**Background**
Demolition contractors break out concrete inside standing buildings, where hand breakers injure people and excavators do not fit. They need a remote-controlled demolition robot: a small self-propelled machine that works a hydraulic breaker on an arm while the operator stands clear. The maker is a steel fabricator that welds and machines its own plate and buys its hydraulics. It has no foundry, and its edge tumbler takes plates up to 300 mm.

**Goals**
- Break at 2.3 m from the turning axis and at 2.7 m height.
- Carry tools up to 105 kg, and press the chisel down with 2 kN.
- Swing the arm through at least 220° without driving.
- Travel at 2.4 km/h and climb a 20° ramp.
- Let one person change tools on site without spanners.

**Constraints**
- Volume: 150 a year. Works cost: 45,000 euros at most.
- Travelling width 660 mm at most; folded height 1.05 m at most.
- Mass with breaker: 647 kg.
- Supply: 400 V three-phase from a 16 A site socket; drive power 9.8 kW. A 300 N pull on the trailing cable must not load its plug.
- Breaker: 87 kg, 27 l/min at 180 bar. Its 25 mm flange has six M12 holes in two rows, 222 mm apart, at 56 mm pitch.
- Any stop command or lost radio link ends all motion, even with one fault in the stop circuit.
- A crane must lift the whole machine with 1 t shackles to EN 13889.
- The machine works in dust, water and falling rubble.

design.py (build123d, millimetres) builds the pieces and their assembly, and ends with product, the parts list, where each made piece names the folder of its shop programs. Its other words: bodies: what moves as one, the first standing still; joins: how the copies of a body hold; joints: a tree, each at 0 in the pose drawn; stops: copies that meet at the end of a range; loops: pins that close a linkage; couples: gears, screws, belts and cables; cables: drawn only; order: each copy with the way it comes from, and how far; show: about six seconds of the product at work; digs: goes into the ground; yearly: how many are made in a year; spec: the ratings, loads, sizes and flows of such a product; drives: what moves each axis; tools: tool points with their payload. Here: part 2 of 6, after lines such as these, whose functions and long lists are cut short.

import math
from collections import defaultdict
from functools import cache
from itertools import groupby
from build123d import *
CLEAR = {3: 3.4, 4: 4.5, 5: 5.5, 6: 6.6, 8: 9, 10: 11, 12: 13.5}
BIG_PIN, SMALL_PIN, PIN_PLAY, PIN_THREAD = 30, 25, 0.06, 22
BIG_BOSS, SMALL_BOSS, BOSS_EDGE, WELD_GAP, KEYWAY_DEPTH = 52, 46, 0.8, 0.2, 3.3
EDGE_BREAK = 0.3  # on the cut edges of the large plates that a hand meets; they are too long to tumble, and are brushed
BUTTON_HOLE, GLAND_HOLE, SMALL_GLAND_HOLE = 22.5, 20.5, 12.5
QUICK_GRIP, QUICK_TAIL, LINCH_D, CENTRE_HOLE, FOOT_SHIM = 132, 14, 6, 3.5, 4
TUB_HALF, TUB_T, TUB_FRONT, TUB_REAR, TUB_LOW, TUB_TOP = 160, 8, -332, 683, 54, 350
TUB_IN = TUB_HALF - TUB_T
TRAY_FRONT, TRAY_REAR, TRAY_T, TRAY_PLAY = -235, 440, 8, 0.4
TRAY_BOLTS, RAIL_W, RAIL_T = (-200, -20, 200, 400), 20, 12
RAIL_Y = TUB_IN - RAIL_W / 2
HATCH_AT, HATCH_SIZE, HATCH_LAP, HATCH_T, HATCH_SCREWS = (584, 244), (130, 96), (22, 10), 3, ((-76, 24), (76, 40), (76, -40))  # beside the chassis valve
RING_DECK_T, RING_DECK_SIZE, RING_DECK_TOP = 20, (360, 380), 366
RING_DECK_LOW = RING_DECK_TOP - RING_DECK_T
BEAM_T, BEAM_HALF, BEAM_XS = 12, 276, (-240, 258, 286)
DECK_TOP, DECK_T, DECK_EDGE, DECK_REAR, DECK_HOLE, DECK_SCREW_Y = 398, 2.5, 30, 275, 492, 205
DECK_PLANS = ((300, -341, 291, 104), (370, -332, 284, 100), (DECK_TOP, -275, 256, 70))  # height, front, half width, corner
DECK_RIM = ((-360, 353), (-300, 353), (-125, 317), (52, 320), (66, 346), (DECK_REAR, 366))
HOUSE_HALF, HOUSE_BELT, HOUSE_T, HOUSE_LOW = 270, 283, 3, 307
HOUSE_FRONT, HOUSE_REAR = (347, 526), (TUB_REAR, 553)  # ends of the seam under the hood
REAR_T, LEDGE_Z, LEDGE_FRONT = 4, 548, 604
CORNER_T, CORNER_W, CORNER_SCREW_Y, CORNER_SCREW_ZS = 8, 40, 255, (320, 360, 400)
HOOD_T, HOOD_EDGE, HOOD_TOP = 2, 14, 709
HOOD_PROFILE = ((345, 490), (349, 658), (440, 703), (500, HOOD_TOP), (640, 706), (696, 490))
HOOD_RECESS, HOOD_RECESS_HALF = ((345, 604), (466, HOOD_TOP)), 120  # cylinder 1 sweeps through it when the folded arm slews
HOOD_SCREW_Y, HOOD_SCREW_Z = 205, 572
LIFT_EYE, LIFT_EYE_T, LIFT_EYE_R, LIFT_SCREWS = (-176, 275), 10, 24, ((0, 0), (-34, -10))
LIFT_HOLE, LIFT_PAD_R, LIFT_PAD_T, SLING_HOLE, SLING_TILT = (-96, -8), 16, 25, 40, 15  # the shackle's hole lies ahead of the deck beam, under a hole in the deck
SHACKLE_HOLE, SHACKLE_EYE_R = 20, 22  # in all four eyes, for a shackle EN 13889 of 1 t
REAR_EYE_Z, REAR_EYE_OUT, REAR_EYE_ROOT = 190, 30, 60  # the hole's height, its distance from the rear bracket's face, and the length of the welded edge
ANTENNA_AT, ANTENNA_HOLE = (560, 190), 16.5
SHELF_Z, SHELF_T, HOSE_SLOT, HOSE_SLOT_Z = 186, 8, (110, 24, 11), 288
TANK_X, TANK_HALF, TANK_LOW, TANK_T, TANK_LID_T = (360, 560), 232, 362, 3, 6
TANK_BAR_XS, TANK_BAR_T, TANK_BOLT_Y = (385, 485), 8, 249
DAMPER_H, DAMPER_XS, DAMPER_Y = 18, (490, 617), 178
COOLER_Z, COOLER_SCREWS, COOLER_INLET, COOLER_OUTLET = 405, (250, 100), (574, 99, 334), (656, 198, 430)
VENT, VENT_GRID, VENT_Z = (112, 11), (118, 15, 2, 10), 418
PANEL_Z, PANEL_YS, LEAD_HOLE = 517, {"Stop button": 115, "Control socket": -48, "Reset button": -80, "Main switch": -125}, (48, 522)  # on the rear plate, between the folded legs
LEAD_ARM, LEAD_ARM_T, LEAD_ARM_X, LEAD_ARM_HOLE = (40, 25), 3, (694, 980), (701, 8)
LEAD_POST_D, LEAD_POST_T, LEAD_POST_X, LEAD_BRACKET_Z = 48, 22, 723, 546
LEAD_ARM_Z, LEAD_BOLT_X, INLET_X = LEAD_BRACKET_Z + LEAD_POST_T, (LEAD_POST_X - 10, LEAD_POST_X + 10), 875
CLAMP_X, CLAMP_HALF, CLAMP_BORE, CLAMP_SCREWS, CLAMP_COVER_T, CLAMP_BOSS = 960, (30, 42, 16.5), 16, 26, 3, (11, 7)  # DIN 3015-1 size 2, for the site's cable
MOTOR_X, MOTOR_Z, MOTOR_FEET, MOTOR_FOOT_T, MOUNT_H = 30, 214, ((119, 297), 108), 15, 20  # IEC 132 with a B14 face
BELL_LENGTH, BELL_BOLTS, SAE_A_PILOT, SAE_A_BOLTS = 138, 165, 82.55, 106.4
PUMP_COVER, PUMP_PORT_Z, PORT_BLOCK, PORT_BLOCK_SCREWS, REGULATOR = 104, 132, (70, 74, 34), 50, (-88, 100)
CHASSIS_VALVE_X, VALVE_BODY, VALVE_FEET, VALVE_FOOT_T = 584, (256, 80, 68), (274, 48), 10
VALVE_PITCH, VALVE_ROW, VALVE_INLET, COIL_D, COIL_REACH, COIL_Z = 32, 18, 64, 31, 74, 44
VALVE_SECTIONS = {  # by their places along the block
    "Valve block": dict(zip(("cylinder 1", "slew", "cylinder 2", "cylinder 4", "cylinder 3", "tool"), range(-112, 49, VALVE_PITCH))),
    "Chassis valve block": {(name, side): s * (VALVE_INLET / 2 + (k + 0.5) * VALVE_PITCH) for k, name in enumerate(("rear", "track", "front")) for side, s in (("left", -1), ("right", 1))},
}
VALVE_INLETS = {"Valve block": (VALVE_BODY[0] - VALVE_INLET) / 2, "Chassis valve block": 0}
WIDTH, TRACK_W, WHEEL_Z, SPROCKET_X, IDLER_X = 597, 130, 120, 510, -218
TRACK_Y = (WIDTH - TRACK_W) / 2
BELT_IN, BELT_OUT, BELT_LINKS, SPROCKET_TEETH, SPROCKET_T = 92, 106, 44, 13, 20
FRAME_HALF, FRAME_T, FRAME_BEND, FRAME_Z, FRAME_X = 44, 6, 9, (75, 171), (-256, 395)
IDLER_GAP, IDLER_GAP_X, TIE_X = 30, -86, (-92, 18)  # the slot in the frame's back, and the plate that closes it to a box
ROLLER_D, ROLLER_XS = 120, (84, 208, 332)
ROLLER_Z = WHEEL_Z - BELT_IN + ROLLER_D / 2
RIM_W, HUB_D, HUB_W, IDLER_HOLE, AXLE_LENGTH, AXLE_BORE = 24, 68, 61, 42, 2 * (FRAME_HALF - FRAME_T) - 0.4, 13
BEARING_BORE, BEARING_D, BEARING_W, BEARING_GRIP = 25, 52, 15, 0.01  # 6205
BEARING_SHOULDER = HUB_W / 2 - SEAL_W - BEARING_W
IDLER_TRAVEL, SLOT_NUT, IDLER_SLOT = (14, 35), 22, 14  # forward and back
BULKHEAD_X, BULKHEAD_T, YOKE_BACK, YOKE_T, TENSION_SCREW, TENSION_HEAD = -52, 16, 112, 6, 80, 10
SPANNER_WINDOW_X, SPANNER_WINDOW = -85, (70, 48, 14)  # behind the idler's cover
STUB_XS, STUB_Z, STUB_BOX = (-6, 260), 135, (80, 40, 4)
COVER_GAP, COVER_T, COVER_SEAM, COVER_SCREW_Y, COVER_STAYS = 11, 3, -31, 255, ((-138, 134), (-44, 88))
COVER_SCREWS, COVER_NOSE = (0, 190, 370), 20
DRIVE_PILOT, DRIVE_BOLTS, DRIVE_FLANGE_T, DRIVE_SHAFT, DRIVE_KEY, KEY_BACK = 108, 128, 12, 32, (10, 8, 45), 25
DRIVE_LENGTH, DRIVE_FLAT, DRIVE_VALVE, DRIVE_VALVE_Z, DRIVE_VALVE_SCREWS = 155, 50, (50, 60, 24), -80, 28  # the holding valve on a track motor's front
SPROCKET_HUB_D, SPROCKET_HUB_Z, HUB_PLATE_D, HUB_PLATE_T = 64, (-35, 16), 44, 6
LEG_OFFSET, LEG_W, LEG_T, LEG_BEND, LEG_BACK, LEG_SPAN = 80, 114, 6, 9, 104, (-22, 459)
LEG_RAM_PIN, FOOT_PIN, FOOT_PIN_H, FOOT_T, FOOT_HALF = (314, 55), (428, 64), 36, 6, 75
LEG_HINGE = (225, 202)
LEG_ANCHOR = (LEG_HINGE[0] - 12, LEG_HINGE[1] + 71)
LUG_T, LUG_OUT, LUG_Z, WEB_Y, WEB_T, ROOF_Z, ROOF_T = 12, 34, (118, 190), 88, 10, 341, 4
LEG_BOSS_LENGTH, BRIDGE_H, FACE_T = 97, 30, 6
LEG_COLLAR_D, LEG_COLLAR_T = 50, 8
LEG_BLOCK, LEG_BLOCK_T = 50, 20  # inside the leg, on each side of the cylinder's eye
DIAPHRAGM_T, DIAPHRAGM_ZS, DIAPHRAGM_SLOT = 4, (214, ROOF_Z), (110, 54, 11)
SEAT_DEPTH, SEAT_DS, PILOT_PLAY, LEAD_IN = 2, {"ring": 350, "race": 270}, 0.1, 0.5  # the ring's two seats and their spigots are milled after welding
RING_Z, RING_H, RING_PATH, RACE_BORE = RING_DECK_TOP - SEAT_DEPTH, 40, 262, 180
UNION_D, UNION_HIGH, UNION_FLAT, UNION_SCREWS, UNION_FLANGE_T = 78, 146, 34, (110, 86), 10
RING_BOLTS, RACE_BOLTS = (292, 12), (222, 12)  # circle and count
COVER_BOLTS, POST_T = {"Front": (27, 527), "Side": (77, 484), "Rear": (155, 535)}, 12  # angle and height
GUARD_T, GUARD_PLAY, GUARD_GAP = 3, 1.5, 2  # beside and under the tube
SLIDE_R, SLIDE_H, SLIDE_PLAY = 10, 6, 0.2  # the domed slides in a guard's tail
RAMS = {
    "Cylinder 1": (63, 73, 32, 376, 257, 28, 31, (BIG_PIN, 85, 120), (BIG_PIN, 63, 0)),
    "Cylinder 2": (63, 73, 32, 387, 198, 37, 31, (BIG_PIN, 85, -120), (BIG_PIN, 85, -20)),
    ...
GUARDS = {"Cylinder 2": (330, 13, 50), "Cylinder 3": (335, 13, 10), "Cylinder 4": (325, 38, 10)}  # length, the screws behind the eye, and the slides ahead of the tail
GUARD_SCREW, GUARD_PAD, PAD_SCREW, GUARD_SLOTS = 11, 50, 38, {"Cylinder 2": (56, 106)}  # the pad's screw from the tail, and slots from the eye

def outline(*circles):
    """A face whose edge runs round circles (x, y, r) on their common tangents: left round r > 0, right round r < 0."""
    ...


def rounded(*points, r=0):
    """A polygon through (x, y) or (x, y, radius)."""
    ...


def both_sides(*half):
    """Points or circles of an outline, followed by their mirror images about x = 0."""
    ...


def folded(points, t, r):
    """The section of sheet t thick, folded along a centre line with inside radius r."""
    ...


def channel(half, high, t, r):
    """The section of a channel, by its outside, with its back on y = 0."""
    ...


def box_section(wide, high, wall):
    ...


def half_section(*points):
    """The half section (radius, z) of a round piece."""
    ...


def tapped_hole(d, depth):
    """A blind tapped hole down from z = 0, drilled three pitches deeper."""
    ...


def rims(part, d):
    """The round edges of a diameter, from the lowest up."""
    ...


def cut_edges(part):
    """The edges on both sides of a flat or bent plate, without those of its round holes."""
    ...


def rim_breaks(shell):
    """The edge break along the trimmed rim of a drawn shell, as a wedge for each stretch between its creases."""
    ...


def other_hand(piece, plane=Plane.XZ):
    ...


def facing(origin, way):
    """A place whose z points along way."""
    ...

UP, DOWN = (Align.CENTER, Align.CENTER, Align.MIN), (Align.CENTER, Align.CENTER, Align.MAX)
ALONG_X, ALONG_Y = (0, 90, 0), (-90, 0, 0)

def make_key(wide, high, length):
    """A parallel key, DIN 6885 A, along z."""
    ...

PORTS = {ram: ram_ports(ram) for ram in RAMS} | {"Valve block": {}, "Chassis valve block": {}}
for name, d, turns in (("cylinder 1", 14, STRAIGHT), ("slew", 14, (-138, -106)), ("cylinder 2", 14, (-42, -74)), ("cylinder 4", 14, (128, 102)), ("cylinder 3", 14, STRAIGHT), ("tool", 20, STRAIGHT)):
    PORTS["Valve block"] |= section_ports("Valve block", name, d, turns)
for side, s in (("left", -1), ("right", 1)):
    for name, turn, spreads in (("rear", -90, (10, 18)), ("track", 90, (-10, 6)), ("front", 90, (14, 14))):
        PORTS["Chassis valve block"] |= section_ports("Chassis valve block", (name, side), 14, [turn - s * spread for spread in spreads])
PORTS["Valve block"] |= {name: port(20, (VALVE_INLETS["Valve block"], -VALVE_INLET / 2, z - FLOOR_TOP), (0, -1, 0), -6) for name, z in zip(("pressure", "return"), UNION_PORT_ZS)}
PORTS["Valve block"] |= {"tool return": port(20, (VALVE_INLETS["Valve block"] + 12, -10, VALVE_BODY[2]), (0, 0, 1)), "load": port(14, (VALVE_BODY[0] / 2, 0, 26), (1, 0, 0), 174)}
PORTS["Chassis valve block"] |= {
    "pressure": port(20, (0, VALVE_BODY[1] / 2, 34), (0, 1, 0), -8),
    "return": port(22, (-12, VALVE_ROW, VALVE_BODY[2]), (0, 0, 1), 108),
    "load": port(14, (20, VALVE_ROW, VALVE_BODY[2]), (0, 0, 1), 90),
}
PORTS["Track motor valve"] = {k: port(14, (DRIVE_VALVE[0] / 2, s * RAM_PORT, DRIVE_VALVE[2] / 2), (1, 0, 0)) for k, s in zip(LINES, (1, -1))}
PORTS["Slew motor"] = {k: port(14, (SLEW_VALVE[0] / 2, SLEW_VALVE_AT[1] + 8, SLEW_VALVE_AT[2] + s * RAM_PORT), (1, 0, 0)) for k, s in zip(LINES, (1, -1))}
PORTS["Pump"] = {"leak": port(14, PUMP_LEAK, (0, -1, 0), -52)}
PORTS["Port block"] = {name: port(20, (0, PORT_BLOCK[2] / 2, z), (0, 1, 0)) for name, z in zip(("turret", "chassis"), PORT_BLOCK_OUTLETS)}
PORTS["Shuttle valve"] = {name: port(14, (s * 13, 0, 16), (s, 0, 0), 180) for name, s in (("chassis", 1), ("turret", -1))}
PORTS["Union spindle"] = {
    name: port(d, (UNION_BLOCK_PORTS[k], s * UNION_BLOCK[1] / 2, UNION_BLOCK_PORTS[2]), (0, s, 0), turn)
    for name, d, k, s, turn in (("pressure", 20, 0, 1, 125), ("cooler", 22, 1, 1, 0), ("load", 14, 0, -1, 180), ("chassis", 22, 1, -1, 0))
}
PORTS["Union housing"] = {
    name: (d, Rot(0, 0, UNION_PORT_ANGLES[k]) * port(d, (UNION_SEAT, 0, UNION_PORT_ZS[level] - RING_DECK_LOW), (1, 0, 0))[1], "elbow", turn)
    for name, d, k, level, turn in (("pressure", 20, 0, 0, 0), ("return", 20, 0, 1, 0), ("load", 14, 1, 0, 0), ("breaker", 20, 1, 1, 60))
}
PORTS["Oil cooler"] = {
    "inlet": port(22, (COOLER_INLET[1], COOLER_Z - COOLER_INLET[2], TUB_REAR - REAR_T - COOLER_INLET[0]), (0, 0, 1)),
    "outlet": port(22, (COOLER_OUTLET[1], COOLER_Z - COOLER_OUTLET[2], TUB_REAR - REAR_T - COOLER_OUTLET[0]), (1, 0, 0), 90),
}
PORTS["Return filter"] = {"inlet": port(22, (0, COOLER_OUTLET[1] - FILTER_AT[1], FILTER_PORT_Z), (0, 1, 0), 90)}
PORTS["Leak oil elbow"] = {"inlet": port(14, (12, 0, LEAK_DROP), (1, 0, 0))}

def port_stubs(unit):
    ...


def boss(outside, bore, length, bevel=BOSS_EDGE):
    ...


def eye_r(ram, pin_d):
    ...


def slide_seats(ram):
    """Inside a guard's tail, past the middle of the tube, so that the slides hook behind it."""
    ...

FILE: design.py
def guard(ram, brushed):
    """A channel that is screwed to the rod's eye; its tail slides on the tube."""
    r, (length, screws, ahead), (pin_d, _, _) = RAMS[ram][1] / 2, GUARDS[ram], RAMS[ram][8]
    back, nose, ear = -r - GUARD_GAP - GUARD_T, 13 - screws, slide_seats(ram)[0].position.Y + SLIDE_R
    clear = -2 - (pin_d / 2 + 5 if ram == "Cylinder 2" else eye_r(ram, pin_d))  # of the eye
    with BuildPart() as part:
        extrude(Plane((0, back, 0), x_dir=(0, 0, -1), z_dir=(1, 0, 0)) * channel(r + GUARD_PLAY + GUARD_T, ear - back + 1, GUARD_T, 4), length + 20, both=True)
        edge = [(nose, clear, 4), (nose - 14, clear, 12), (nose - 70, ear - 6, 20), (ahead + 50 - length, ear - 6, 20), (ahead + 20 - length, ear, 20), (-length, ear, 8)]
        extrude(rounded((-length, back - 1), (nose, back - 1), *edge), 60, both=True, mode=Mode.INTERSECT)
        with Locations(*(facing((-screws, back, s * GUARD_SCREW), (0, -1, 0)) for s in (1, -1))):
            Hole(CLEAR[8] / 2, GUARD_T)
        with BuildSketch(Plane.XZ.offset(-back)):
            with Locations((PAD_SCREW - length, 0)):
                Circle(2)
            for x in GUARD_SLOTS.get(ram, ()):
                with Locations((-x, 0)):
                    SlotOverall(20, 6)
        extrude(amount=-GUARD_T, mode=Mode.SUBTRACT)
        with Locations(*slide_seats(ram)):
            Hole(CLEAR[5] / 2, GUARD_T)
        if brushed:
            chamfer(cut_edges(part), EDGE_BREAK)
    return part.part


@cache
def make_cylinder_2_guard(brushed=True):
    return guard("Cylinder 2", brushed)


@cache
def make_cylinder_3_guard(brushed=True):
    return guard("Cylinder 3", brushed)


@cache
def make_cylinder_4_guard(brushed=True):
    return guard("Cylinder 4", brushed)


# ================================================================ chassis; side plates lie in x and y with y up
@cache
def make_chassis_side(brushed=True):
    with BuildPart() as side:
        with BuildSketch():
            add(rounded((TUB_FRONT, 120, 24), (-266, TUB_LOW, 20), (580, TUB_LOW, 24), (TUB_REAR, 200, 24), (TUB_REAR, HOUSE_LOW), (TUB_REAR - REAR_T, HOUSE_LOW), (TUB_REAR - REAR_T, TUB_TOP), (TUB_FRONT, TUB_TOP)))
            with Locations((SPROCKET_X, WHEEL_Z)):
                Circle(DRIVE_PILOT / 2 + 0.25, mode=Mode.SUBTRACT)
                with PolarLocations(DRIVE_BOLTS / 2, 4, 45):
                    Circle(CLEAR[10] / 2, mode=Mode.SUBTRACT)
            with Locations((0, TUB_TOP)):
                Rectangle(RING_DECK_SIZE[0] + 2 * WELD_GAP, 2 * (TUB_TOP - RING_DECK_LOW), mode=Mode.SUBTRACT)
            with Locations(HATCH_AT):
                RectangleRounded(*HATCH_SIZE, 12, mode=Mode.SUBTRACT)
                with Locations(*HATCH_SCREWS):
                    Circle(3, mode=Mode.SUBTRACT)
            with Locations(LIFT_EYE), Locations(*LIFT_SCREWS):
                Circle(CLEAR[12] / 2, mode=Mode.SUBTRACT)
        extrude(amount=TUB_T / 2, both=True)
        if brushed:
            chamfer(cut_edges(side), EDGE_BREAK)
    return side.part


@cache
def make_valve_hatch():
    """The coils, ports and hand overrides of the chassis valve are reached here."""
    with BuildPart() as hatch:
        with BuildSketch():
            RectangleRounded(*(size + 2 * lap for size, lap in zip(HATCH_SIZE, HATCH_LAP)), 8)
            with Locations(*HATCH_SCREWS):
                Circle(CLEAR[6] / 2, mode=Mode.SUBTRACT)
        extrude(amount=HATCH_T / 2, both=True)
    return hatch.part


def chassis_end(line, hole_x, brushed):
    with BuildPart() as end:
        extrude(folded(line, TUB_T, 16), TUB_IN, both=True)
        with BuildSketch(Plane.YZ.offset(hole_x)):  # the outriggers' hoses leave here
            with Locations((HOSE_SLOT_Z, 0)):
                RectangleRounded(*HOSE_SLOT, rotation=90)
        extrude(amount=TUB_T, both=True, mode=Mode.SUBTRACT)
        if brushed:
            chamfer(cut_edges(end), EDGE_BREAK)
    return end.part


@cache
def make_chassis_nose(brushed=True):
    x = TUB_FRONT + TUB_T / 2
    return chassis_end([(x, TUB_TOP), (x, 122), (-264, TUB_LOW + 4)], x, brushed)


@cache
def make_chassis_tail(brushed=True):
    x = TUB_REAR - TUB_T / 2
    return chassis_end([(x, HOUSE_LOW), (x, 201), (578, TUB_LOW + 4), (TRAY_REAR + 2, TUB_LOW + 4)], x, brushed)


@cache
def make_belly_tray(brushed=True):
    """Carries the motor, and drops out with it."""
    with BuildPart() as tray:
        with BuildSketch():
            with Locations(((TRAY_FRONT + TRAY_REAR) / 2, 0)):
                RectangleRounded(TRAY_REAR - TRAY_FRONT, 2 * (TUB_IN - TRAY_PLAY), 4)
            with Locations(*((x, s * RAIL_Y) for x in TRAY_BOLTS for s in (1, -1))):
                Circle(CLEAR[8] / 2, mode=Mode.SUBTRACT)
            with Locations(*((x, s * MOTOR_FEET[1]) for x in MOTOR_FEET[0] for s in (1, -1))):
                Circle(4, mode=Mode.SUBTRACT)
        extrude(amount=TRAY_T)
        if brushed:
            chamfer(cut_edges(tray), EDGE_BREAK)
    return tray.part


@cache
def make_tray_rail():
    """Takes the tray's bolts from below."""
    with BuildPart() as rail:
        with BuildSketch():
            with Locations(((TRAY_FRONT + TRAY_REAR) / 2, 0)):
                Rectangle(TRAY_REAR - TRAY_FRONT, RAIL_W)
            with Locations(*((x, 0) for x in TRAY_BOLTS)):
                Circle(4, mode=Mode.SUBTRACT)
        extrude(amount=RAIL_T / 2, both=True)
    return rail.part


@cache
def make_ring_deck():
    """Its spigot centres the slewing ring; z = 0 is the top."""
    with BuildPart() as deck:
        with BuildSketch():
            RectangleRounded(*RING_DECK_SIZE, 20)
            Circle(UNION_D / 2 + 1.25, mode=Mode.SUBTRACT)
            with GridLocations(*UNION_SCREWS, 2, 2):
                Circle(4, mode=Mode.SUBTRACT)
            with PolarLocations(RING_BOLTS[0] / 2, RING_BOLTS[1], 15):
                Circle(6, mode=Mode.SUBTRACT)
        extrude(amount=-RING_DECK_T)
        with BuildSketch():
            Circle(SEAT_DS["ring"] / 2)
            Circle((RING_PATH - PILOT_PLAY) / 2, mode=Mode.SUBTRACT)
        extrude(amount=-SEAT_DEPTH, mode=Mode.SUBTRACT)
        chamfer(rims(deck, RING_PATH - PILOT_PLAY)[-1], LEAD_IN)
    return deck.part


@cache
def make_deck_beam():
    top = DECK_TOP - DECK_T
    with BuildPart() as beam:
        extrude(rounded(*both_sides((TUB_HALF + WELD_GAP, TUB_TOP), (TUB_HALF + WELD_GAP, 300), (BEAM_HALF, 325), (BEAM_HALF, 360), (226, top), (160, top), (140, TUB_TOP + 12, 8))), BEAM_T / 2, both=True)
        with Locations(*(facing((s * DECK_SCREW_Y, top, 0), (0, 1, 0)) for s in (1, -1))):
            add(tapped_hole(8, 16), mode=Mode.SUBTRACT)
    return beam.part


@cache
def make_valance(brushed=True):
    with BuildPart() as plate:
        extrude(rounded((-250, 326), (-150, 300), (DECK_REAR, 306), (DECK_REAR, 368), (0, 368, 0), (-250, 358), r=4), HOUSE_T / 2, both=True)
        if brushed:
            chamfer(cut_edges(plate), EDGE_BREAK)
    return plate.part


@cache
def make_lifting_eye():
    """Two screws keep it from turning."""
    with BuildPart() as eye:
        with BuildSketch():
            add(outline((0, 0, LIFT_EYE_R), (*LIFT_HOLE, SHACKLE_EYE_R), (*LIFT_SCREWS[1], 20)))
            with Locations(*LIFT_SCREWS):
                Circle(CLEAR[12] / 2, mode=Mode.SUBTRACT)
            with Locations(LIFT_HOLE):
                Circle(SHACKLE_HOLE / 2, mode=Mode.SUBTRACT)
        extrude(amount=LIFT_EYE_T / 2, both=True)
    return eye.part


@cache
def make_rear_lifting_eye():
    """Stands on the rear bracket's face, in line with a web; x runs away from the face."""
    with BuildPart() as eye:
        with BuildSketch():
            add(outline((0, -REAR_EYE_ROOT / 2, 0), (REAR_EYE_OUT, 0, SHACKLE_EYE_R), (0, REAR_EYE_ROOT / 2, 0)))
            with Locations((REAR_EYE_OUT, 0)):
                Circle(SHACKLE_HOLE / 2, mode=Mode.SUBTRACT)
        extrude(amount=LIFT_EYE_T / 2, both=True)
    return eye.part


@cache
def make_eye_pad():
    """Holds the eye off the chassis, so that a shackle's jaw passes behind it."""
    with BuildPart() as pad:
        with BuildSketch():
            add(outline(*((*at, LIFT_PAD_R) for at in LIFT_SCREWS)))
            with Locations(*LIFT_SCREWS):
                Circle(6, mode=Mode.SUBTRACT)
        extrude(amount=LIFT_PAD_T / 2, both=True)
    return pad.part


@cache
def make_valve_shelf():
    with BuildPart() as shelf:
        with BuildSketch():
            Rectangle(98, 2 * TUB_IN)
            with GridLocations(VALVE_FEET[1], VALVE_FEET[0], 2, 2):
                Circle(4, mode=Mode.SUBTRACT)
        extrude(amount=-SHELF_T)
    return shelf.part


@cache
def make_tank_bar():
    with BuildPart() as bar:
        with BuildSketch():
            RectangleRounded(40, 2 * TANK_BOLT_Y + 36, 5)
            with GridLocations(0, 2 * TANK_BOLT_Y, 1, 2):
                Circle(4, mode=Mode.SUBTRACT)
        extrude(amount=TANK_BAR_T)
    return bar.part


@cache
def deck_form(inset):
    """The deck's outside, or with inset the room in it."""
    with BuildPart() as form:
        for (z, front, half, r), drop in zip(DECK_PLANS, (0, 0.5, 1)):
            side = inset * (1 - 0.6 * drop**2)
            with BuildSketch(Plane.XY.offset(z - inset * drop)):
                with Locations((DECK_REAR / 2, 0)):
                    RectangleRounded(DECK_REAR - 2 * (front + side), 2 * (half - side), r - side)
        loft(ruled=True)
        fillet([e for e in form.edges() if e.bounding_box().min.Z > 360 and e.bounding_box().size.Z < 0.01], DECK_EDGE - inset)
    return form.part


@cache
def make_deck_cover_left(brushed=True):
    """In halves, which slide out from under the turret."""
    with BuildPart() as cover:
        add(deck_form(0))
        add(deck_form(DECK_T), mode=Mode.SUBTRACT)
        extrude(Plane.XZ * rounded(*DECK_RIM, (DECK_REAR, 420), (DECK_RIM[0][0], 420)), WIDTH, both=True, mode=Mode.INTERSECT)
        Hole(DECK_HOLE / 2)
        with Locations(*((x, s * DECK_SCREW_Y, DECK_TOP) for x in BEAM_XS[:2] for s in (1, -1))):
            Hole(CLEAR[8] / 2, 2 * DECK_T)
        with Locations(Pos(LIFT_EYE[0] + LIFT_HOLE[0], -TUB_HALF - LIFT_PAD_T - LIFT_EYE_T / 2, DECK_TOP - 4) * Rot(0, -SLING_TILT, 0)):  # a sling comes down here from a spreader
            Hole(SLING_HOLE / 2)
        split(bisect_by=Plane.XZ.offset(0.5))
        if brushed:
            add(rim_breaks(cover), mode=Mode.SUBTRACT)
    return cover.part


@cache
def make_deck_cover_right(brushed=True):
    return other_hand(make_deck_cover_left(brushed))

@cache
def make_housing_side_right(brushed=True):
    belt, wall = HOUSE_BELT - HOUSE_T / 2, HOUSE_HALF - HOUSE_T / 2
    with BuildPart() as side:
        extrude(Plane.YZ * folded([(belt, 270), (belt, 380), (wall, 398), (wall, 570)], HOUSE_T, 4), 700, dir=(1, 0, 0))
        edge = rounded((DECK_REAR + 1, 306), (349, 302, 60), (480, 284, 120), (549, HOUSE_LOW, 30), (TUB_REAR, HOUSE_LOW), HOUSE_REAR, HOUSE_FRONT, (302, DECK_TOP + 5), (DECK_REAR + 1, DECK_TOP + 5))
        extrude(Plane.XZ * edge, WIDTH, both=True, mode=Mode.INTERSECT)
        if brushed:
            chamfer(cut_edges(side), EDGE_BREAK)
    return side.part


@cache
def make_housing_side_left(brushed=True):
    return other_hand(make_housing_side_right(brushed))


@cache
def make_housing_front(brushed=True):
    z = DECK_TOP - DECK_T + HOUSE_T / 2
    with BuildPart() as front:
        extrude(Plane.XZ * folded([(DECK_REAR + 1, z), (303, z), (HOUSE_FRONT[0] + 1.5, HOUSE_FRONT[1] - 1)], HOUSE_T, 4), HOUSE_HALF - HOUSE_T, both=True)
        if brushed:
            chamfer(cut_edges(front), EDGE_BREAK)
    return front.part


@cache
def make_housing_corner():
    """Stands in a housing side, and takes the screws of the rear plate; x is outward, y up."""
    belt, wall, top = HOUSE_BELT - HOUSE_T, HOUSE_HALF - HOUSE_T, CORNER_SCREW_ZS[-1] + 13
    with BuildPart() as plate:
        with BuildSketch():
            add(rounded((belt - CORNER_W, HOUSE_LOW), (belt, HOUSE_LOW), (belt, 378), (wall, 396), (wall, top), (belt - CORNER_W, top)))
            with Locations(*((CORNER_SCREW_Y, z) for z in CORNER_SCREW_ZS)):
                Circle(4, mode=Mode.SUBTRACT)
        extrude(amount=CORNER_T / 2, both=True)
    return plate.part


LEDGE_NUTS = ((DAMPER_XS[1], DAMPER_Y), (DAMPER_XS[1], -DAMPER_Y))


@cache
def make_housing_rear(brushed=True):
    """The louvred plate behind the cooler; its ledge carries the cabinet."""
    x, z, inner = TUB_REAR - REAR_T / 2, LEDGE_Z - REAR_T / 2, HOUSE_HALF - HOUSE_T
    with BuildPart() as rear:
        extrude(Plane.XZ * folded([(x, HOUSE_LOW), (x, z), (LEDGE_FRONT, z)], REAR_T, 6), WIDTH / 2, both=True)
        edge = rounded(*both_sides((HOUSE_BELT - HOUSE_T, HOUSE_LOW), (HOUSE_BELT - HOUSE_T, 378), (inner, 396), (inner, 560)))
        extrude(Plane.YZ * edge, 700, dir=(1, 0, 0), mode=Mode.INTERSECT)
        with BuildSketch(Plane.YZ.offset(TUB_REAR)):
            with Locations((0, VENT_Z)), GridLocations(*VENT_GRID):
                SlotOverall(*VENT)
            with Locations((0, COOLER_Z)), GridLocations(*COOLER_SCREWS, 2, 2):
                Circle(CLEAR[8] / 2)
            with Locations(*((s * CORNER_SCREW_Y, z) for z in CORNER_SCREW_ZS for s in (1, -1))):
                Circle(CLEAR[8] / 2)
            with Locations(*((PANEL_YS[name], PANEL_Z) for name in ("Stop button", "Reset button", "Main switch"))):
                Circle(BUTTON_HOLE / 2)
            with Locations(LEAD_HOLE, (PANEL_YS["Control socket"], PANEL_Z)):
                Circle(GLAND_HOLE / 2)
        extrude(amount=-REAR_T, mode=Mode.SUBTRACT)
        with Locations(*((x, y, LEDGE_Z) for x, y in LEDGE_NUTS)):
            Hole(CLEAR[6] / 2, REAR_T)
        if brushed:
            chamfer(cut_edges(rear), EDGE_BREAK)
    return rear.part


@cache
def hood_form(inset):
    with BuildPart() as form:
        with BuildSketch(Plane.XZ):
            add(rounded(*HOOD_PROFILE))
            if inset:
                offset(amount=-inset, kind=Kind.INTERSECTION)
            fillet(vertices().filter_by_position(Axis.Y, 600, 800).filter_by_position(Axis.X, 400, 550), 120 - inset)
            fillet(vertices().filter_by_position(Axis.Y, 600, 800).filter_by(lambda v: not 400 < v.X < 550), 22 - inset)
        extrude(amount=WIDTH / 2, both=True)
        extrude(Plane.YZ * rounded(*both_sides((HOUSE_HALF + 3 - inset, 480), (HOUSE_HALF - 11 - inset, 720))), 800, dir=(1, 0, 0), mode=Mode.INTERSECT)
        fillet([e for e in form.edges() if e.bounding_box().size.Y < 30 and e.bounding_box().max.Z > 600], HOOD_EDGE - inset)
        (x0, z0), (x1, z1) = HOOD_RECESS
        with BuildSketch(Plane((x0, 0, z0), x_dir=(0, 1, 0), z_dir=(x1 - x0, 0, z1 - z0))):
            add(rounded(*both_sides((HOOD_RECESS_HALF, 0), (HOOD_RECESS_HALF + 50, 120)), r=24))
            if inset:
                offset(amount=inset)
        extrude(amount=220, both=True, mode=Mode.SUBTRACT)
        fillet(form.edges(Select.NEW), 10 - inset)
    return form.part


def seat(form, origin, way):
    """Where a ray from inside leaves a form: a place on its face, with z outward."""
    point, normal = max(form.find_intersection_points(Axis(origin, way)), key=lambda hit: (hit[0] - Vector(origin)).dot(Vector(way)))
    return Plane(point, x_dir=Vector(0, 0, 1).cross(normal), z_dir=normal)


def hood_seat(way, y):
    return seat(hood_form(0), (500, y, HOOD_SCREW_Z), (way, 0, 0))


def antenna_seat():
    return seat(hood_form(0), (*ANTENNA_AT, HOOD_SCREW_Z), (0, 0, 1)).location


@cache
def make_hood(brushed=True):
    (x0, z0), (x1, z1) = HOUSE_FRONT, HOUSE_REAR
    with BuildPart() as hood:
        add(hood_form(0))
        add(hood_form(HOOD_T), mode=Mode.SUBTRACT)
        split(bisect_by=Plane((x0, 0, z0 + 1), z_dir=(z0 - z1, 0, x1 - x0)))
        with Locations(*(hood_seat(way, s * HOOD_SCREW_Y) for way in (1, -1) for s in (1, -1))):
            Cylinder(CLEAR[8] / 2, 4 * HOOD_T, mode=Mode.SUBTRACT)
        with Locations(antenna_seat()):
            Cylinder(ANTENNA_HOLE / 2, 4 * HOOD_T, mode=Mode.SUBTRACT)
        if brushed:
            chamfer(cut_edges(hood), EDGE_BREAK)
    return hood.part


def post(at, normal, foot, rest):
    """An upright plate with a tapped pad that meets a cover at the point at; x is outward, y up."""
    at, normal = Vector(*at), Vector(*normal).normalized()
    along = Vector(-normal.Y, normal.X) * 12
    with BuildPart() as part:
        extrude(rounded(*foot, tuple(at - along)[:2], tuple(at + along)[:2], *rest), POST_T / 2, both=True)
        with Locations(facing(at, normal)):
            add(tapped_hole(8, 14), mode=Mode.SUBTRACT)
    return part.part


def hood_post(way, outer, inner):
    pad = hood_seat(way, 0).offset(-HOOD_T)
    x, z = way * pad.origin.X, pad.origin.Z
    return post((x, z), (way * pad.z_dir.X, pad.z_dir.Z), [(way * inner, LEDGE_Z), (way * outer, LEDGE_Z)], [(way * inner, z + 10)])


@cache
def make_rear_hood_post():
    return hood_post(1, TUB_REAR - 10, 644)


@cache
def make_front_hood_post():
    return hood_post(-1, TANK_X[0], 385)


@cache
def make_lead_bracket():
    with BuildPart() as bracket:
        extrude(Plane.YZ * channel(30, -38, 4, 5), 66, dir=(1, 0, 0))
        extrude(Plane.XZ * rounded((0, 1), (66, 1), (66, -18), (14, -38), (0, -38)), 40, both=True, mode=Mode.INTERSECT)
        with Locations(*((x - TUB_REAR, 0, 0) for x in LEAD_BOLT_X)):
            Hole(CLEAR[8] / 2, 4)
    return bracket.part


@cache
def make_lead_post():
    with BuildPart() as part:
        Cylinder(LEAD_POST_D / 2, LEAD_POST_T, align=UP)
        with Locations(*((x - LEAD_POST_X, 0) for x in LEAD_BOLT_X)):
            Hole(CLEAR[8] / 2)
    return part.part


@cache
def make_lead_arm():
    (x0, x1), high = LEAD_ARM_X, LEAD_ARM[1]
    with BuildPart() as arm:
        with BuildSketch(Plane.YZ):
            add(box_section(*LEAD_ARM, LEAD_ARM_T))
        extrude(amount=x1 - x0)
        with Locations(*((x - x0, 0, high / 2) for x in (*LEAD_BOLT_X, INLET_X))):  # the screws clamp the lower wall
            CounterBoreHole(CLEAR[8] / 2, 7, high / 2)
        with Locations(facing((LEAD_ARM_HOLE[0] - x0, 0, 0), (0, 1, 0))):
            Hole(LEAD_ARM_HOLE[1] / 2)
    return arm.part


@cache
def make_clamp_half():
    """Two of these squeeze the site's cable, so that its drag passes into the arm and the plug hangs slack."""
    with BuildPart() as half:
        Box(*CLAMP_HALF, align=UP)
        Cylinder(CLAMP_BORE / 2, CLAMP_HALF[0], rotation=ALONG_X, mode=Mode.SUBTRACT)
        with Locations((0, 0, CLAMP_HALF[2])), GridLocations(0, CLAMP_SCREWS, 1, 2):
            CounterBoreHole(CLEAR[6] / 2, CLAMP_BOSS[0] / 2 + 0.2, CLAMP_BOSS[1] + 0.5)
    return half.part


@cache
def make_clamp_base():
    """The clamp's weld plate, with two tapped bosses."""
    with BuildPart() as base:
        Box(*CLAMP_HALF[:2], CLAMP_COVER_T, align=DOWN)
        with GridLocations(0, CLAMP_SCREWS, 1, 2):
            Cylinder(CLAMP_BOSS[0] / 2, CLAMP_BOSS[1], align=UP)
            Hole(3)
    return base.part


@cache
def make_clamp_cover():
    with BuildPart() as cover:
        Box(*CLAMP_HALF[:2], CLAMP_COVER_T, align=UP)
        with GridLocations(0, CLAMP_SCREWS, 1, 2):
            Hole(CLEAR[6] / 2)
    return cover.part


# ================================================================ tracks; z is outward
def track_path(r):
    return outline((SPROCKET_X - IDLER_X, 0, r), (0, 0, r))


def belt_place(fraction):
    """A place on the belt's inner face, x along it and y outward; the first lies behind the sprocket."""
    span, pitch_r = SPROCKET_X - IDLER_X, BELT_IN + 5
    run, bend = fraction % 1 * (2 * span + 2 * math.pi * pitch_r), math.pi * pitch_r
    at = Pos(span, 0) * Rot(0, 0, -90)
    for length, curved in ((bend / 2, True), (span, False), (bend, True), (span, False), (bend / 2, True)):
        step = min(run, length)
        at, run = at * (Rot(0, 0, math.degrees(step / pitch_r)) if curved else Pos(-step, 0)), run - step
    return at * Pos(0, BELT_IN)


@cache
def make_rubber_track():
    thick, high = BELT_OUT - BELT_IN, WHEEL_Z - BELT_IN
    with BuildPart(mode=Mode.PRIVATE) as tread:
        extrude(rounded((-14, thick - 2), (14, thick - 2), (7, high - 0.3), (-7, high - 0.3)), TRACK_W / 2 - 15)
    with BuildPart(mode=Mode.PRIVATE) as guide:
        extrude(rounded((-13, 2), (-6, -21), (6, -21), (13, 2)), 9, both=True)
    with BuildPart() as belt:
        extrude(track_path(BELT_OUT) - track_path(BELT_IN), TRACK_W / 2, both=True)
        cores = [belt_place((k + 0.5) / BELT_LINKS) for k in range(BELT_LINKS)]
        windows = [belt_place(k / BELT_LINKS) for k in range(BELT_LINKS)]
        with Locations(*(at * Pos(0, 0, 14) for at in cores), *(at * Pos(0, 0, 1 - TRACK_W / 2) for at in windows)):
            add(tread.part)
        with Locations(*(at * Pos(0, 0, s * (RIM_W / 2 + 11)) for at in cores for s in (1, -1))):
            add(guide.part)
        with Locations(*(at * Pos(0, thick / 2) for at in windows)):
            Box(26, thick + 6, RIM_W, mode=Mode.SUBTRACT)
    return belt.part


@cache
def make_track_frame(brushed=True):
    """A channel whose back runs on past each side of the idler."""
    (x0, x1), (low, top) = FRAME_X, FRAME_Z
    with BuildPart() as frame:
        extrude(Plane((0, top, 0), x_dir=(0, 0, -1), z_dir=(1, 0, 0)) * channel(FRAME_HALF, low - top, FRAME_T, FRAME_BEND), 500, both=True)
        with BuildSketch():
            add(rounded((x0, low + COVER_NOSE, 10), (x0 + COVER_NOSE, low, 10), (x1, low, 8), (x1, top + 1), (x0, top + 1)))
            with Locations(*((x, ROLLER_Z) for x in ROLLER_XS)):
                Circle(CLEAR[12] / 2, mode=Mode.SUBTRACT)
            with Locations((IDLER_X + (IDLER_TRAVEL[1] - IDLER_TRAVEL[0]) / 2, WHEEL_Z)):
                SlotOverall(sum(IDLER_TRAVEL) + SLOT_NUT, IDLER_SLOT, mode=Mode.SUBTRACT)
            with Locations(*COVER_STAYS):
                Circle(3, mode=Mode.SUBTRACT)
            with Locations((SPANNER_WINDOW_X, WHEEL_Z)):
                RectangleRounded(*SPANNER_WINDOW, mode=Mode.SUBTRACT)
        extrude(amount=FRAME_HALF + 1, both=True, mode=Mode.INTERSECT)
        with BuildSketch(Plane.XZ.offset(-top)):
            with Locations((x0, 0)):
                SlotOverall(2 * (IDLER_GAP_X - x0), IDLER_GAP)
        extrude(amount=FRAME_T, mode=Mode.SUBTRACT)
        with Locations(*(facing((x, top, s * (COVER_SCREW_Y - TRACK_Y)), (0, 1, 0)) for x in COVER_SCREWS for s in (1, -1))):
            Hole(2.5, FRAME_T)
        if brushed:
            chamfer(cut_edges(frame), EDGE_BREAK)
    return frame.part


@cache
def make_frame_tie():
    """Closes the channel under the spanner's window and the front stub."""
    with BuildPart() as tie:
        Box(TIE_X[1] - TIE_X[0], 2 * (FRAME_HALF - FRAME_T), FRAME_T, align=(Align.MIN, Align.CENTER, Align.MIN))
    return tie.part


@cache
def make_track_stub():
    with BuildPart() as stub:
        with BuildSketch():
            add(box_section(*STUB_BOX))
        extrude(amount=TRACK_Y - FRAME_HALF - TUB_HALF)
    return stub.part


@cache
def make_bulkhead():
    """Fills the box, and is the nut of the tension screw; its lower corners clear the cover's screw."""
    half, low, top = FRAME_HALF - FRAME_T, FRAME_Z[0] + FRAME_T - WHEEL_Z, FRAME_Z[1] - FRAME_T - WHEEL_Z
    with BuildPart() as plate:
        with BuildSketch():
            add(rounded(*both_sides((half - 6, low), (half, low + 16), (half, top, FRAME_BEND))))
            Circle(8, mode=Mode.SUBTRACT)
        extrude(amount=BULKHEAD_T)
    return plate.part


@cache
def make_yoke_arm():
    """Its fork pushes the idler's axle forward."""
    with BuildPart() as arm:
        with BuildSketch():
            add(rounded((-10, -22), (YOKE_BACK - BULKHEAD_T, -22, 0), (YOKE_BACK - BULKHEAD_T, 22, 0), (-10, 22), r=3))
            add(outline((-0.1, 0, BEARING_BORE / 2 + 0.1), (-40, 0, BEARING_BORE / 2 + 0.1)), mode=Mode.SUBTRACT)
        extrude(amount=YOKE_T / 2, both=True)
    return arm.part


@cache
def make_yoke_bar():
    with BuildPart() as bar:
        with BuildSketch():
            RectangleRounded(2 * (FRAME_HALF - FRAME_T) - 1, 50, 2)
        extrude(amount=-BULKHEAD_T)
    return bar.part


def wheel(d):
    r, hub, seat_r, rim, half = d / 2, HUB_D / 2, (BEARING_D - BEARING_GRIP) / 2, RIM_W / 2, HUB_W / 2
    side = [(r, rim - 2), (r - 2, rim), (hub, rim), (hub, half - 1), (hub - 1, half), (seat_r + 0.5, half), (seat_r, half - 0.5), (seat_r, BEARING_SHOULDER), (seat_r - 3, BEARING_SHOULDER)]
    with BuildPart() as part:
        revolve(half_section(*side, *((x, -z) for x, z in reversed(side))), Axis.Z)
    return part.part


@cache
def make_roller():
    return wheel(ROLLER_D)


@cache
def make_idler():
    with BuildPart() as idler:
        add(wheel(2 * BELT_IN))
        with PolarLocations(59, 6):
            Hole(IDLER_HOLE / 2)
    return idler.part


@cache
def make_axle():
    """Hollow, for one bolt from the outer side."""
    r, half = (BEARING_BORE + BEARING_GRIP) / 2, AXLE_LENGTH / 2
    side = [(15.5, BEARING_SHOULDER), (r, BEARING_SHOULDER), (r, half - 0.8), (r - 0.8, half), (AXLE_BORE / 2, half)]
    with BuildPart() as axle:
        revolve(half_section(*side, *((x, -z) for x, z in reversed(side))), Axis.Z)
    return axle.part


@cache
def make_sprocket():
    with BuildPart() as sprocket:
        with BuildSketch():
            Circle(BELT_IN)
            with PolarLocations(0, SPROCKET_TEETH):
                add(rounded((BELT_IN - 4, -11), (BELT_IN + 11, -5, 3), (BELT_IN + 11, 5, 3), (BELT_IN - 4, 11)))
            with PolarLocations(58, 4, 8):
                add(outline((-2, -13, 15), (1, 0, 17), (-2, 13, 15)), mode=Mode.SUBTRACT)
            Circle(SPROCKET_HUB_D / 2 + WELD_GAP, mode=Mode.SUBTRACT)
        extrude(amount=SPROCKET_T / 2, both=True)
    return sprocket.part


@cache
def make_sprocket_hub():
    low, top = SPROCKET_HUB_Z
    with BuildPart() as hub:
        with Locations((0, 0, (low + top) / 2)):
            add(boss(SPROCKET_HUB_D, DRIVE_SHAFT, top - low))
        Box(DRIVE_SHAFT / 2 + KEYWAY_DEPTH, DRIVE_KEY[0], 100, align=(Align.MIN, Align.CENTER, Align.CENTER), mode=Mode.SUBTRACT)
    return hub.part


@cache
def make_hub_plate():
    with BuildPart() as plate:
        Cylinder(HUB_PLATE_D / 2, HUB_PLATE_T, align=UP)
        Hole(CLEAR[12] / 2)
    return plate.part


def key_seat(shoulder):
    return Pos(DRIVE_SHAFT / 2 + 3 - DRIVE_KEY[1], 0, shoulder + KEY_BACK)


def motor_shaft(inner, shoulder, end, tapped):
    """An orbital motor's output: a keyed shaft along +z, tapped in its end."""
    d = DRIVE_SHAFT
    with BuildPart() as shaft:
        revolve(half_section((0, inner), (d / 2 + 5, inner), (d / 2 + 5, shoulder), (d / 2 - 0.015, shoulder), (d / 2 - 0.015, end - 0.8), (d / 2 - 0.8, end), (0, end)), Axis.Z)
        with Locations(key_seat(shoulder)):
            add(make_key(*DRIVE_KEY), mode=Mode.SUBTRACT)
        with Locations((0, 0, end)):
            Hole(tapped / 2, 20)
    return shaft.part


DRIVE_VALVE_SEAT = Plane((-DRIVE_FLAT, 0, DRIVE_VALVE_Z), x_dir=(0, 1, 0), z_dir=(-1, 0, 0)).location
DRIVE_VALVE_HOLES = GridLocations(DRIVE_VALVE_SCREWS, 0, 2, 1).local_locations


@cache
def make_track_motor():
    """A wheel motor with its spring-applied brake; the flange bears on z = 0. It has a face for its valve on each side."""
    r = DRIVE_PILOT / 2
    with BuildPart() as motor:
        with BuildSketch():
            RectangleRounded(116, 116, 14)
            with PolarLocations(DRIVE_BOLTS / 2, 4, 45):
                Circle(CLEAR[10] / 2, mode=Mode.SUBTRACT)
        extrude(amount=DRIVE_FLANGE_T)
        revolve(half_section((0, 36), (32, 36), (42, DRIVE_FLANGE_T), (r, 0), (r, -20), (r - 1, -22), (r - 1, -114), (r - 4, -114), (r - 4, -118), (r - 1, -118), (r - 1, -DRIVE_LENGTH), (0, -DRIVE_LENGTH)), Axis.Z)
        with Locations((0, 0, 36)):
            Hole(DRIVE_SHAFT / 2 + 5.05, 50)
        with PolarLocations(0, 2), Locations(DRIVE_VALVE_SEAT):
            Box(DRIVE_VALVE[0], DRIVE_VALVE[1] + 2, r - DRIVE_FLAT, align=UP, mode=Mode.SUBTRACT)
            with Locations(*DRIVE_VALVE_HOLES):
                Hole(4, 16)
    return motor.part


@cache
def make_track_motor_valve():
    """Holds the load and lifts the brake; it bears on the motor with z = 0."""
    with BuildPart() as valve:
        Box(*DRIVE_VALVE, align=UP)
        add(port_stubs("Track motor valve"))
        with Locations((0, 0, DRIVE_VALVE[2])), Locations(*DRIVE_VALVE_HOLES):
            CounterBoreHole(CLEAR[8] / 2, 7, 8, DRIVE_VALVE[2])
    return valve.part


@cache
def make_track_motor_shaft():
    return motor_shaft(TUB_HALF - TRACK_Y - 14, SPROCKET_HUB_Z[0], SPROCKET_HUB_Z[1] - 1, 12)


def track_cover(x0, x1, sides, brushed=False):
    """A side cover with a chamfered shoulder; z is outward where sides is 1, and inward where it is -1. The idler's has its screws in its face, and comes off with the belt on."""
    out, top, low = FRAME_HALF + COVER_GAP + COVER_T / 2, FRAME_Z[1] + COVER_T / 2, FRAME_Z[0] - 2
    with BuildPart() as cover:
        extrude(Plane((x0, 0, 0), x_dir=(0, 0, -1), z_dir=(1, 0, 0)) * folded([(-sides * out, low), (-sides * out, top - 17), (-sides * (out - 17), top), (-sides * IDLER_GAP / 2, top)], COVER_T, 4), x1 - x0, dir=(1, 0, 0))
        if x0 < COVER_SEAM:
            extrude(rounded((x0, low), (x0 + COVER_NOSE, low), (x0, low + COVER_NOSE)), out + COVER_T, both=True, mode=Mode.SUBTRACT)
            with Locations(*COVER_STAYS):
                Hole(CLEAR[6] / 2)
        else:
            with Locations(*(facing((x, top + COVER_T / 2, sides * (COVER_SCREW_Y - TRACK_Y)), (0, 1, 0)) for x in COVER_SCREWS)):
                Hole(CLEAR[5] / 2, COVER_T)
        if brushed:
            chamfer(cut_edges(cover), EDGE_BREAK)
    return cover.part


@cache
def make_idler_cover_left():
    return track_cover(FRAME_X[0], COVER_SEAM - 1, 1)


@cache
def make_idler_cover_right():
    return track_cover(FRAME_X[0], COVER_SEAM - 1, -1)


@cache
def make_track_cover_left(brushed=True):
    return track_cover(COVER_SEAM + 1, FRAME_X[1] + 5, 1, brushed)


@cache
def make_track_cover_right(brushed=True):
    return track_cover(COVER_SEAM + 1, FRAME_X[1] + 5, -1, brushed)


# ================================================================ outriggers; x is across the machine, y up, z away from the chassis
@cache
def make_outrigger_lug(brushed=True):
    (hx, hy), (ax, ay), (low, top) = LEG_HINGE, LEG_ANCHOR, LUG_Z
    with BuildPart() as lug:
        with BuildSketch():
            add(outline(*both_sides((135, low + 30, 30), (hx, hy, 38), (ax, ay, 23), (168, 232, 24), (120, top + 12, -12))))
            with GridLocations(2 * hx, 0, 2, 1), Locations((0, hy)):
                Circle(SMALL_BOSS / 2 + WELD_GAP, mode=Mode.SUBTRACT)
            with Locations((ax, ay), (-ax, ay)):
                Circle(SMALL_PIN / 2, mode=Mode.SUBTRACT)
        extrude(amount=LUG_T / 2, both=True)
        if brushed:
            chamfer(cut_edges(lug), EDGE_BREAK)
    return lug.part


@cache
def make_outrigger_web():
    """Saddles both lugs and ties them to the chassis; x runs away from the chassis."""
    low, top = LUG_Z
    with BuildPart() as web:
        with BuildSketch():
            add(rounded((-LEG_OFFSET, 205), (-50, low), (LEG_W / 2, low), (LEG_W / 2, ROOF_Z), (-LEG_OFFSET, ROOF_Z)))
            with Locations((0, top)):  # open below, so that the hoses' slack can hang between the lugs
                Rectangle(2 * LUG_OUT + WELD_GAP, 100, align=(Align.CENTER, Align.MAX), mode=Mode.SUBTRACT)
        extrude(amount=WEB_T / 2, both=True)
    return web.part


@cache
def make_outrigger_diaphragm():
    """Two of these close the webs to a box, which takes the twist of one loaded leg; y runs toward the chassis."""
    half = WEB_Y - WEB_T / 2
    with BuildPart() as plate:
        with BuildSketch():
            add(rounded(*both_sides((half, -LEG_W / 2), (half, LEG_OFFSET))))
            RectangleRounded(*DIAPHRAGM_SLOT, mode=Mode.SUBTRACT)
        extrude(amount=-DIAPHRAGM_T)
    return plate.part


@cache
def make_outrigger_face():
    with BuildPart() as face:
        extrude(rounded(*both_sides((70, LUG_Z[0] - 4), (WEB_Y + 20, 160), (WEB_Y + 20, ROOF_Z)), r=6), FACE_T)
    return face.part


@cache
def make_outrigger_roof():
    with BuildPart() as roof:
        extrude(folded(both_sides((137, ROOF_Z - 19), (WEB_Y + 24, ROOF_Z + ROOF_T / 2)), ROOF_T, 6), LEG_W / 2, both=True)
    return roof.part


@cache
def make_lashing_bridge():
    with BuildPart() as bridge:
        extrude(channel(100, -BRIDGE_H, 6, 9), 33, both=True)
    return bridge.part


@cache
def make_leg(brushed=True):
    x0, x1 = LEG_SPAN
    with BuildPart() as leg:
        extrude(Plane((0, LEG_BACK, 0), x_dir=(0, 0, -1), z_dir=(1, 0, 0)) * channel(LEG_W / 2, -160, LEG_T, LEG_BEND), 500, both=True)
        with BuildSketch():
            add(outline((0, 0, 36), (90, -4, 40), (315, 40, 40), (*FOOT_PIN, 24), (x1, LEG_BACK - 18, 0), (x1, LEG_BACK + 1, 0), (x0, LEG_BACK + 1, 0), (x0, LEG_BACK - 18, 0)))
            with Locations((0, 0), LEG_RAM_PIN, FOOT_PIN):
                Circle(SMALL_PIN / 2, mode=Mode.SUBTRACT)
        extrude(amount=LEG_W, both=True, mode=Mode.INTERSECT)
        if brushed:
            chamfer(cut_edges(leg), EDGE_BREAK)
            mouths = rims(leg, SMALL_PIN).filter_by(lambda e: math.dist(tuple(e.arc_center)[:2], LEG_RAM_PIN) < 0.01)  # the cylinder's pin leaves these open
            chamfer([mouths[0], mouths[-1]], LEAD_IN)
    return leg.part


@cache
def make_leg_collar():
    with BuildPart() as collar:
        Cylinder(LEG_COLLAR_D / 2, LEG_COLLAR_T, align=UP)
        Hole(SMALL_PIN / 2)
    return collar.part


@cache
def make_leg_block():
    """Carries the cylinder's pin, and the screw that locks it."""
    with BuildPart() as block:
        with BuildSketch():
            RectangleRounded(LEG_BLOCK, LEG_BLOCK, 8)
            Circle(SMALL_PIN / 2, mode=Mode.SUBTRACT)
        extrude(amount=LEG_BLOCK_T / 2, both=True)
        for s, d in ((-1, CLEAR[6]), (1, 6)):
            with Locations(facing((0, s * LEG_BLOCK / 2, 0), (0, s, 0))):
                Hole(d / 2, LEG_BLOCK / 2)
    return block.part


@cache
def make_foot():
    """A shoe with two cheeks and a turned-up toe; the origin is its pin."""
    sole, half, r = -FOOT_PIN_H, (QUICK_GRIP - FOOT_SHIM) / 2, LEG_BEND
    with BuildPart() as foot:
        extrude(Plane((0, sole, 0), x_dir=(0, 0, -1), z_dir=(1, 0, 0)) * channel(half, 80, FOOT_T, r), 100, both=True)
        with BuildSketch():
            add(rounded((-FOOT_HALF, sole - 1), (FOOT_HALF - 20, sole - 1), (FOOT_HALF - 20, 12, 10), (0, 32, 40), (-FOOT_HALF, 8, 10)))
            Circle(SMALL_PIN / 2, mode=Mode.SUBTRACT)
        extrude(amount=half + 1, both=True, mode=Mode.INTERSECT)
        extrude(folded([(0, sole + FOOT_T / 2), (FOOT_HALF - FOOT_T / 2, sole + FOOT_T / 2), (FOOT_HALF - FOOT_T / 2, sole + 38)], FOOT_T, r), half - FOOT_T - r - 1, both=True)
    return foot.part


# ================================================================ power unit, bought; x along the motor from its face
def round_about_x(*points):
    return Face(Wire.make_polygon(points))


@cache
def make_electric_motor():
    foot = TUB_LOW + TRAY_T + MOUNT_H - MOTOR_Z
    with BuildPart() as motor:
        revolve(round_about_x((-3.5, 0), (-3.5, 65), (0, 65), (0, 100), (22, 100), (34, 108), (300, 108), (300, 120), (380, 120), (400, 100), (400, 0)), Axis.X)
        with BuildSketch(Plane.YZ.offset(40)):
            with PolarLocations(112, 24, 7.5):
                Rectangle(16, 4)
        extrude(amount=262)
        with Locations(*((sum(MOTOR_FEET[0]) / 2 - MOTOR_X, s * 92, foot) for s in (1, -1))):
            Box(220, 70, MOTOR_FOOT_T, align=UP)
        with Locations(*((sum(MOTOR_FEET[0]) / 2 - MOTOR_X, s * 70, foot) for s in (1, -1))):
            Box(220, 24, 62, align=UP)
        with Locations((292, 0, 100)):
            Box(44, 110, 62, align=UP)
        with Locations(*((x - MOTOR_X, s * MOTOR_FEET[1], foot + MOTOR_FOOT_T) for x in MOTOR_FEET[0] for s in (1, -1))):
            Hole(6, MOTOR_FOOT_T)
        with Locations(facing((0, 0, 0), (-1, 0, 0))):
            Hole(22.05, 40)
            with PolarLocations(BELL_BOLTS / 2, 4, 45):
                Hole(5, 20)
    return motor.part


@cache
def make_motor_shaft():
    with BuildPart() as shaft:
        revolve(round_about_x((40, 0), (40, 22), (-4, 22), (-4, 19), (-80, 19), (-80, 0)), Axis.X)
        with Locations((-43, 18, 0)):
            Box(70, 8, 10)
    return shaft.part


@cache
def make_jaw_coupling():
    with BuildPart() as coupling:
        revolve(round_about_x((-45, 19), (-45, 32.5), (-100, 32.5), (-100, 24), (-130, 24), (-130, 9.5), (-100, 9.5), (-100, 0), (-80, 0), (-80, 19)), Axis.X)
        for x, length, top, wide in ((-62.5, 35, 22.3, 10), (-115, 30, 11.8, 4.8)):
            with Locations((x, top / 2, 0)):
                Box(length, top, wide, mode=Mode.SUBTRACT)
    return coupling.part


@cache
def make_bell_housing():
    end = -BELL_LENGTH
    with BuildPart() as bell:
        revolve(round_about_x((0, 65.05), (0, 100), (-12, 100), (-12, 72), (end + 14, 60), (end + 14, 66), (end, 66), (end, SAE_A_PILOT / 2 + 0.05), (end + 20, SAE_A_PILOT / 2 + 0.05), (end + 26, 53), (-8, 65.05)), Axis.X)
        with Locations(facing((-12, 0, 0), (-1, 0, 0))), PolarLocations(BELL_BOLTS / 2, 4, 45):
            Hole(CLEAR[10] / 2, 12)
        with Locations(*(facing((end, s * SAE_A_BOLTS / 2, 0), (-1, 0, 0)) for s in (1, -1))):
            Hole(5, 20)
    return bell.part


def sae_flange():
    """The two-bolt flange SAE A."""
    return outline((SAE_A_BOLTS / 2, 0, 13), (0, 0, 47), (-SAE_A_BOLTS / 2, 0, 13), (0, 0, 47))


PORT_BLOCK_AT = Plane((PUMP_COVER / 2, 0, PUMP_PORT_Z), x_dir=(0, -1, 0), z_dir=(1, 0, 0)).location
PORT_BLOCK_SEATS = [PORT_BLOCK_AT * at for at in GridLocations(PORT_BLOCK_SCREWS, 0, 2, 1)]
SHUTTLE_SEAT = Plane((0, *REGULATOR), x_dir=(1, 0, 0), z_dir=(0, -1, 0)).location

@cache
def make_pump():
    """An axial piston pump with its load-sensing regulator and its suction elbow; the flange bears on z = 0."""
    with BuildPart() as pump:
        extrude(sae_flange(), 12)
        Cylinder(SAE_A_PILOT / 2, 6, align=DOWN)
        Cylinder(40, 44, align=UP)
        with BuildSketch(Plane.XY.offset(44)):
            RectangleRounded(84, 128, 30)
        extrude(amount=70)
        with BuildSketch(Plane.XY.offset(114)):
            RectangleRounded(PUMP_COVER, PUMP_COVER, 12)
        extrude(amount=36)
        with Locations((0, REGULATOR[0], REGULATOR[1])):
            Box(40, 32, 70, align=(Align.CENTER, Align.MIN, Align.CENTER))
        with Locations((-PUMP_COVER / 2, 0, PUMP_PORT_Z)):
            Box(60, 42, 36, align=(Align.MAX, Align.CENTER, Align.CENTER))
        add(port_stubs("Pump"))
        with Locations(*((s * SAE_A_BOLTS / 2, 0, 12) for s in (1, -1))):
            Hole(CLEAR[10] / 2, 12)
        with Locations(*PORT_BLOCK_SEATS):
            Hole(4, 20)
        with Locations(SHUTTLE_SEAT):
            Hole(6, 12)
        with Locations(facing((0, 0, -6), (0, 0, -1))):
            Hole(12.55, 36)
    return pump.part


@cache
def make_port_block():
    """Sits on the pump's outlet with z = 0, and feeds two hoses from its +y face, between its screws."""
    long, high, wide = PORT_BLOCK
    with BuildPart() as block:
        Box(long, wide, high, align=UP)
        add(port_stubs("Port block"))
        with Locations((0, 0, high)), GridLocations(PORT_BLOCK_SCREWS, 0, 2, 1):
            CounterBoreHole(CLEAR[8] / 2, 7, 8)
    return block.part


@cache
def make_shuttle_valve():
    """Passes the higher of two sensed loads to the port that it is screwed into."""
    with BuildPart() as valve:
        Cylinder(6, 10, align=DOWN)
        Cylinder(9, 6, align=UP)
        with Locations((0, 0, 6)):
            Box(26, 26, 20, align=UP)
        add(port_stubs("Shuttle valve"))
    return valve.part


@cache
def make_pump_shaft():
    with BuildPart() as shaft:
        revolve(half_section((0, 30), (12.5, 30), (12.5, -8), (9.5, -8), (9.5, -38), (0, -38)), Axis.Z)
        with Locations((9.2, 0, -24)):
            Box(4.8, 4.8, 24)
    return shaft.part


@cache
def make_valve_block(name):
    """Six proportional sections with two coils each, and the inlet section."""
    long, wide, high = VALVE_BODY
    with BuildPart() as block:
        with BuildSketch():
            RectangleRounded(*(pitch + 18 for pitch in VALVE_FEET), 8)
            with GridLocations(*VALVE_FEET, 2, 2):
                Circle(CLEAR[8] / 2, mode=Mode.SUBTRACT)
        extrude(amount=VALVE_FOOT_T)
        Box(long, VALVE_INLET, high, align=UP)
        with Locations(*((x, 0) for x in VALVE_SECTIONS[name].values())):
            Box(VALVE_PITCH - 0.5, wide, high, align=UP)
            with Locations((0, 0, COIL_Z)):
                Cylinder(COIL_D / 2, 2 * COIL_REACH, rotation=ALONG_Y)
        if not VALVE_INLETS[name]:
            Box(VALVE_INLET - 0.5, wide, high, align=UP)
        add(port_stubs(name))
    return block.part


@cache
def make_oil_cooler():
    """Core, shroud, 24 V fan and the pipes of its ports; the frame bears on z = 0, and the core lies 8 behind it."""
    with BuildPart() as cooler:
        Box(276, 176, 45, align=UP)
        with Locations((0, 0, 45)):
            Cylinder(84, 34, align=UP)
        with Locations((0, 0, 79)):
            Hole(79, 30)
        with Locations((0, 0, 45)):
            Cylinder(38, 44, align=UP)
        with Locations((0, 0, 72)), PolarLocations(55, 7):
            Box(42, 26, 2, rotation=(25, 0, 0))
        with Locations(*(seat for _, seat, *_ in PORTS["Oil cooler"].values())):
            Cylinder(11, 62, align=DOWN)
        add(port_stubs("Oil cooler"))
        Box(232, 164, 8, align=UP, mode=Mode.SUBTRACT)
        with GridLocations(10, 0, 23, 1):
            Box(5, 164, 14, align=UP, mode=Mode.SUBTRACT)
        with Locations(Rot(180, 0, 0)), GridLocations(*COOLER_SCREWS, 2, 2):
            Hole(4, 16)
    return cooler.part


FILTER_TURN = 35


@cache
def make_return_filter():
    with BuildPart() as part:
        extrude(outline((48, 0, 9), (0, 0, 42), (-48, 0, 9), (0, 0, 42)).rotate(Axis.Z, FILTER_TURN), 8)
        revolve(half_section((0, -130), (26, -130), (32, -120), (32, 0), (38, 0), (38, 62), (30, 68), (0, 68)), Axis.Z)
        with Locations(PORTS["Return filter"]["inlet"][1]):
            Cylinder(16, 20, align=DOWN)
        add(port_stubs("Return filter"))
        with PolarLocations(48, 2, FILTER_TURN):
            Hole(CLEAR[6] / 2)
    return part.part


@cache
def make_screw_in(head, high, thread, reach, bore=0):
    """A breather, sensor or cable gland: a hexagon on a thread."""
    with BuildPart() as part:
        with BuildSketch():
            RegularPolygon(thread / 2 + 2, 6, major_radius=False)
        extrude(amount=5)
        with Locations((0, 0, 5)):
            Cylinder(head / 2, high - 5, align=UP)
        fillet(part.edges().sort_by(Axis.Z)[-1], 2)
        Cylinder(thread / 2, 9, align=DOWN)
        Cylinder(thread / 2 - 4, reach, align=DOWN)
        if bore:
            Hole(bore / 2)
    return part.part


@cache
def make_tank_elbow(name, thread, drop, d, reach):
    """An adjustable elbow that is screwed into the tank's floor: its hose leaves along +x, and its pipe stands in the oil."""
    with BuildPart() as elbow:
        with BuildSketch():
            RegularPolygon(thread / 2 + 4, 6, major_radius=False)
        extrude(amount=6)
        Cylinder(d / 2, drop + d / 2, align=UP)
        with Locations((0, 0, drop)):
            Cylinder(d / 2 - 1, d / 2 + (3 if name in PORTS else 6), rotation=ALONG_X, align=UP)
        if name in PORTS:
            add(port_stubs(name))
        Cylinder(thread / 2, 12, align=DOWN)
        Cylinder(thread / 2 - 2, reach, align=DOWN)
    return elbow.part


@cache
def make_stop_button():
    with BuildPart() as button:
        revolve(half_section((0, -44), (11, -44), (11, 0), (22, 0), (22, 2), (14, 2), (14, 16), (20, 18), (20, 26), (12, 31), (0, 32)), Axis.Z)
    return button.part
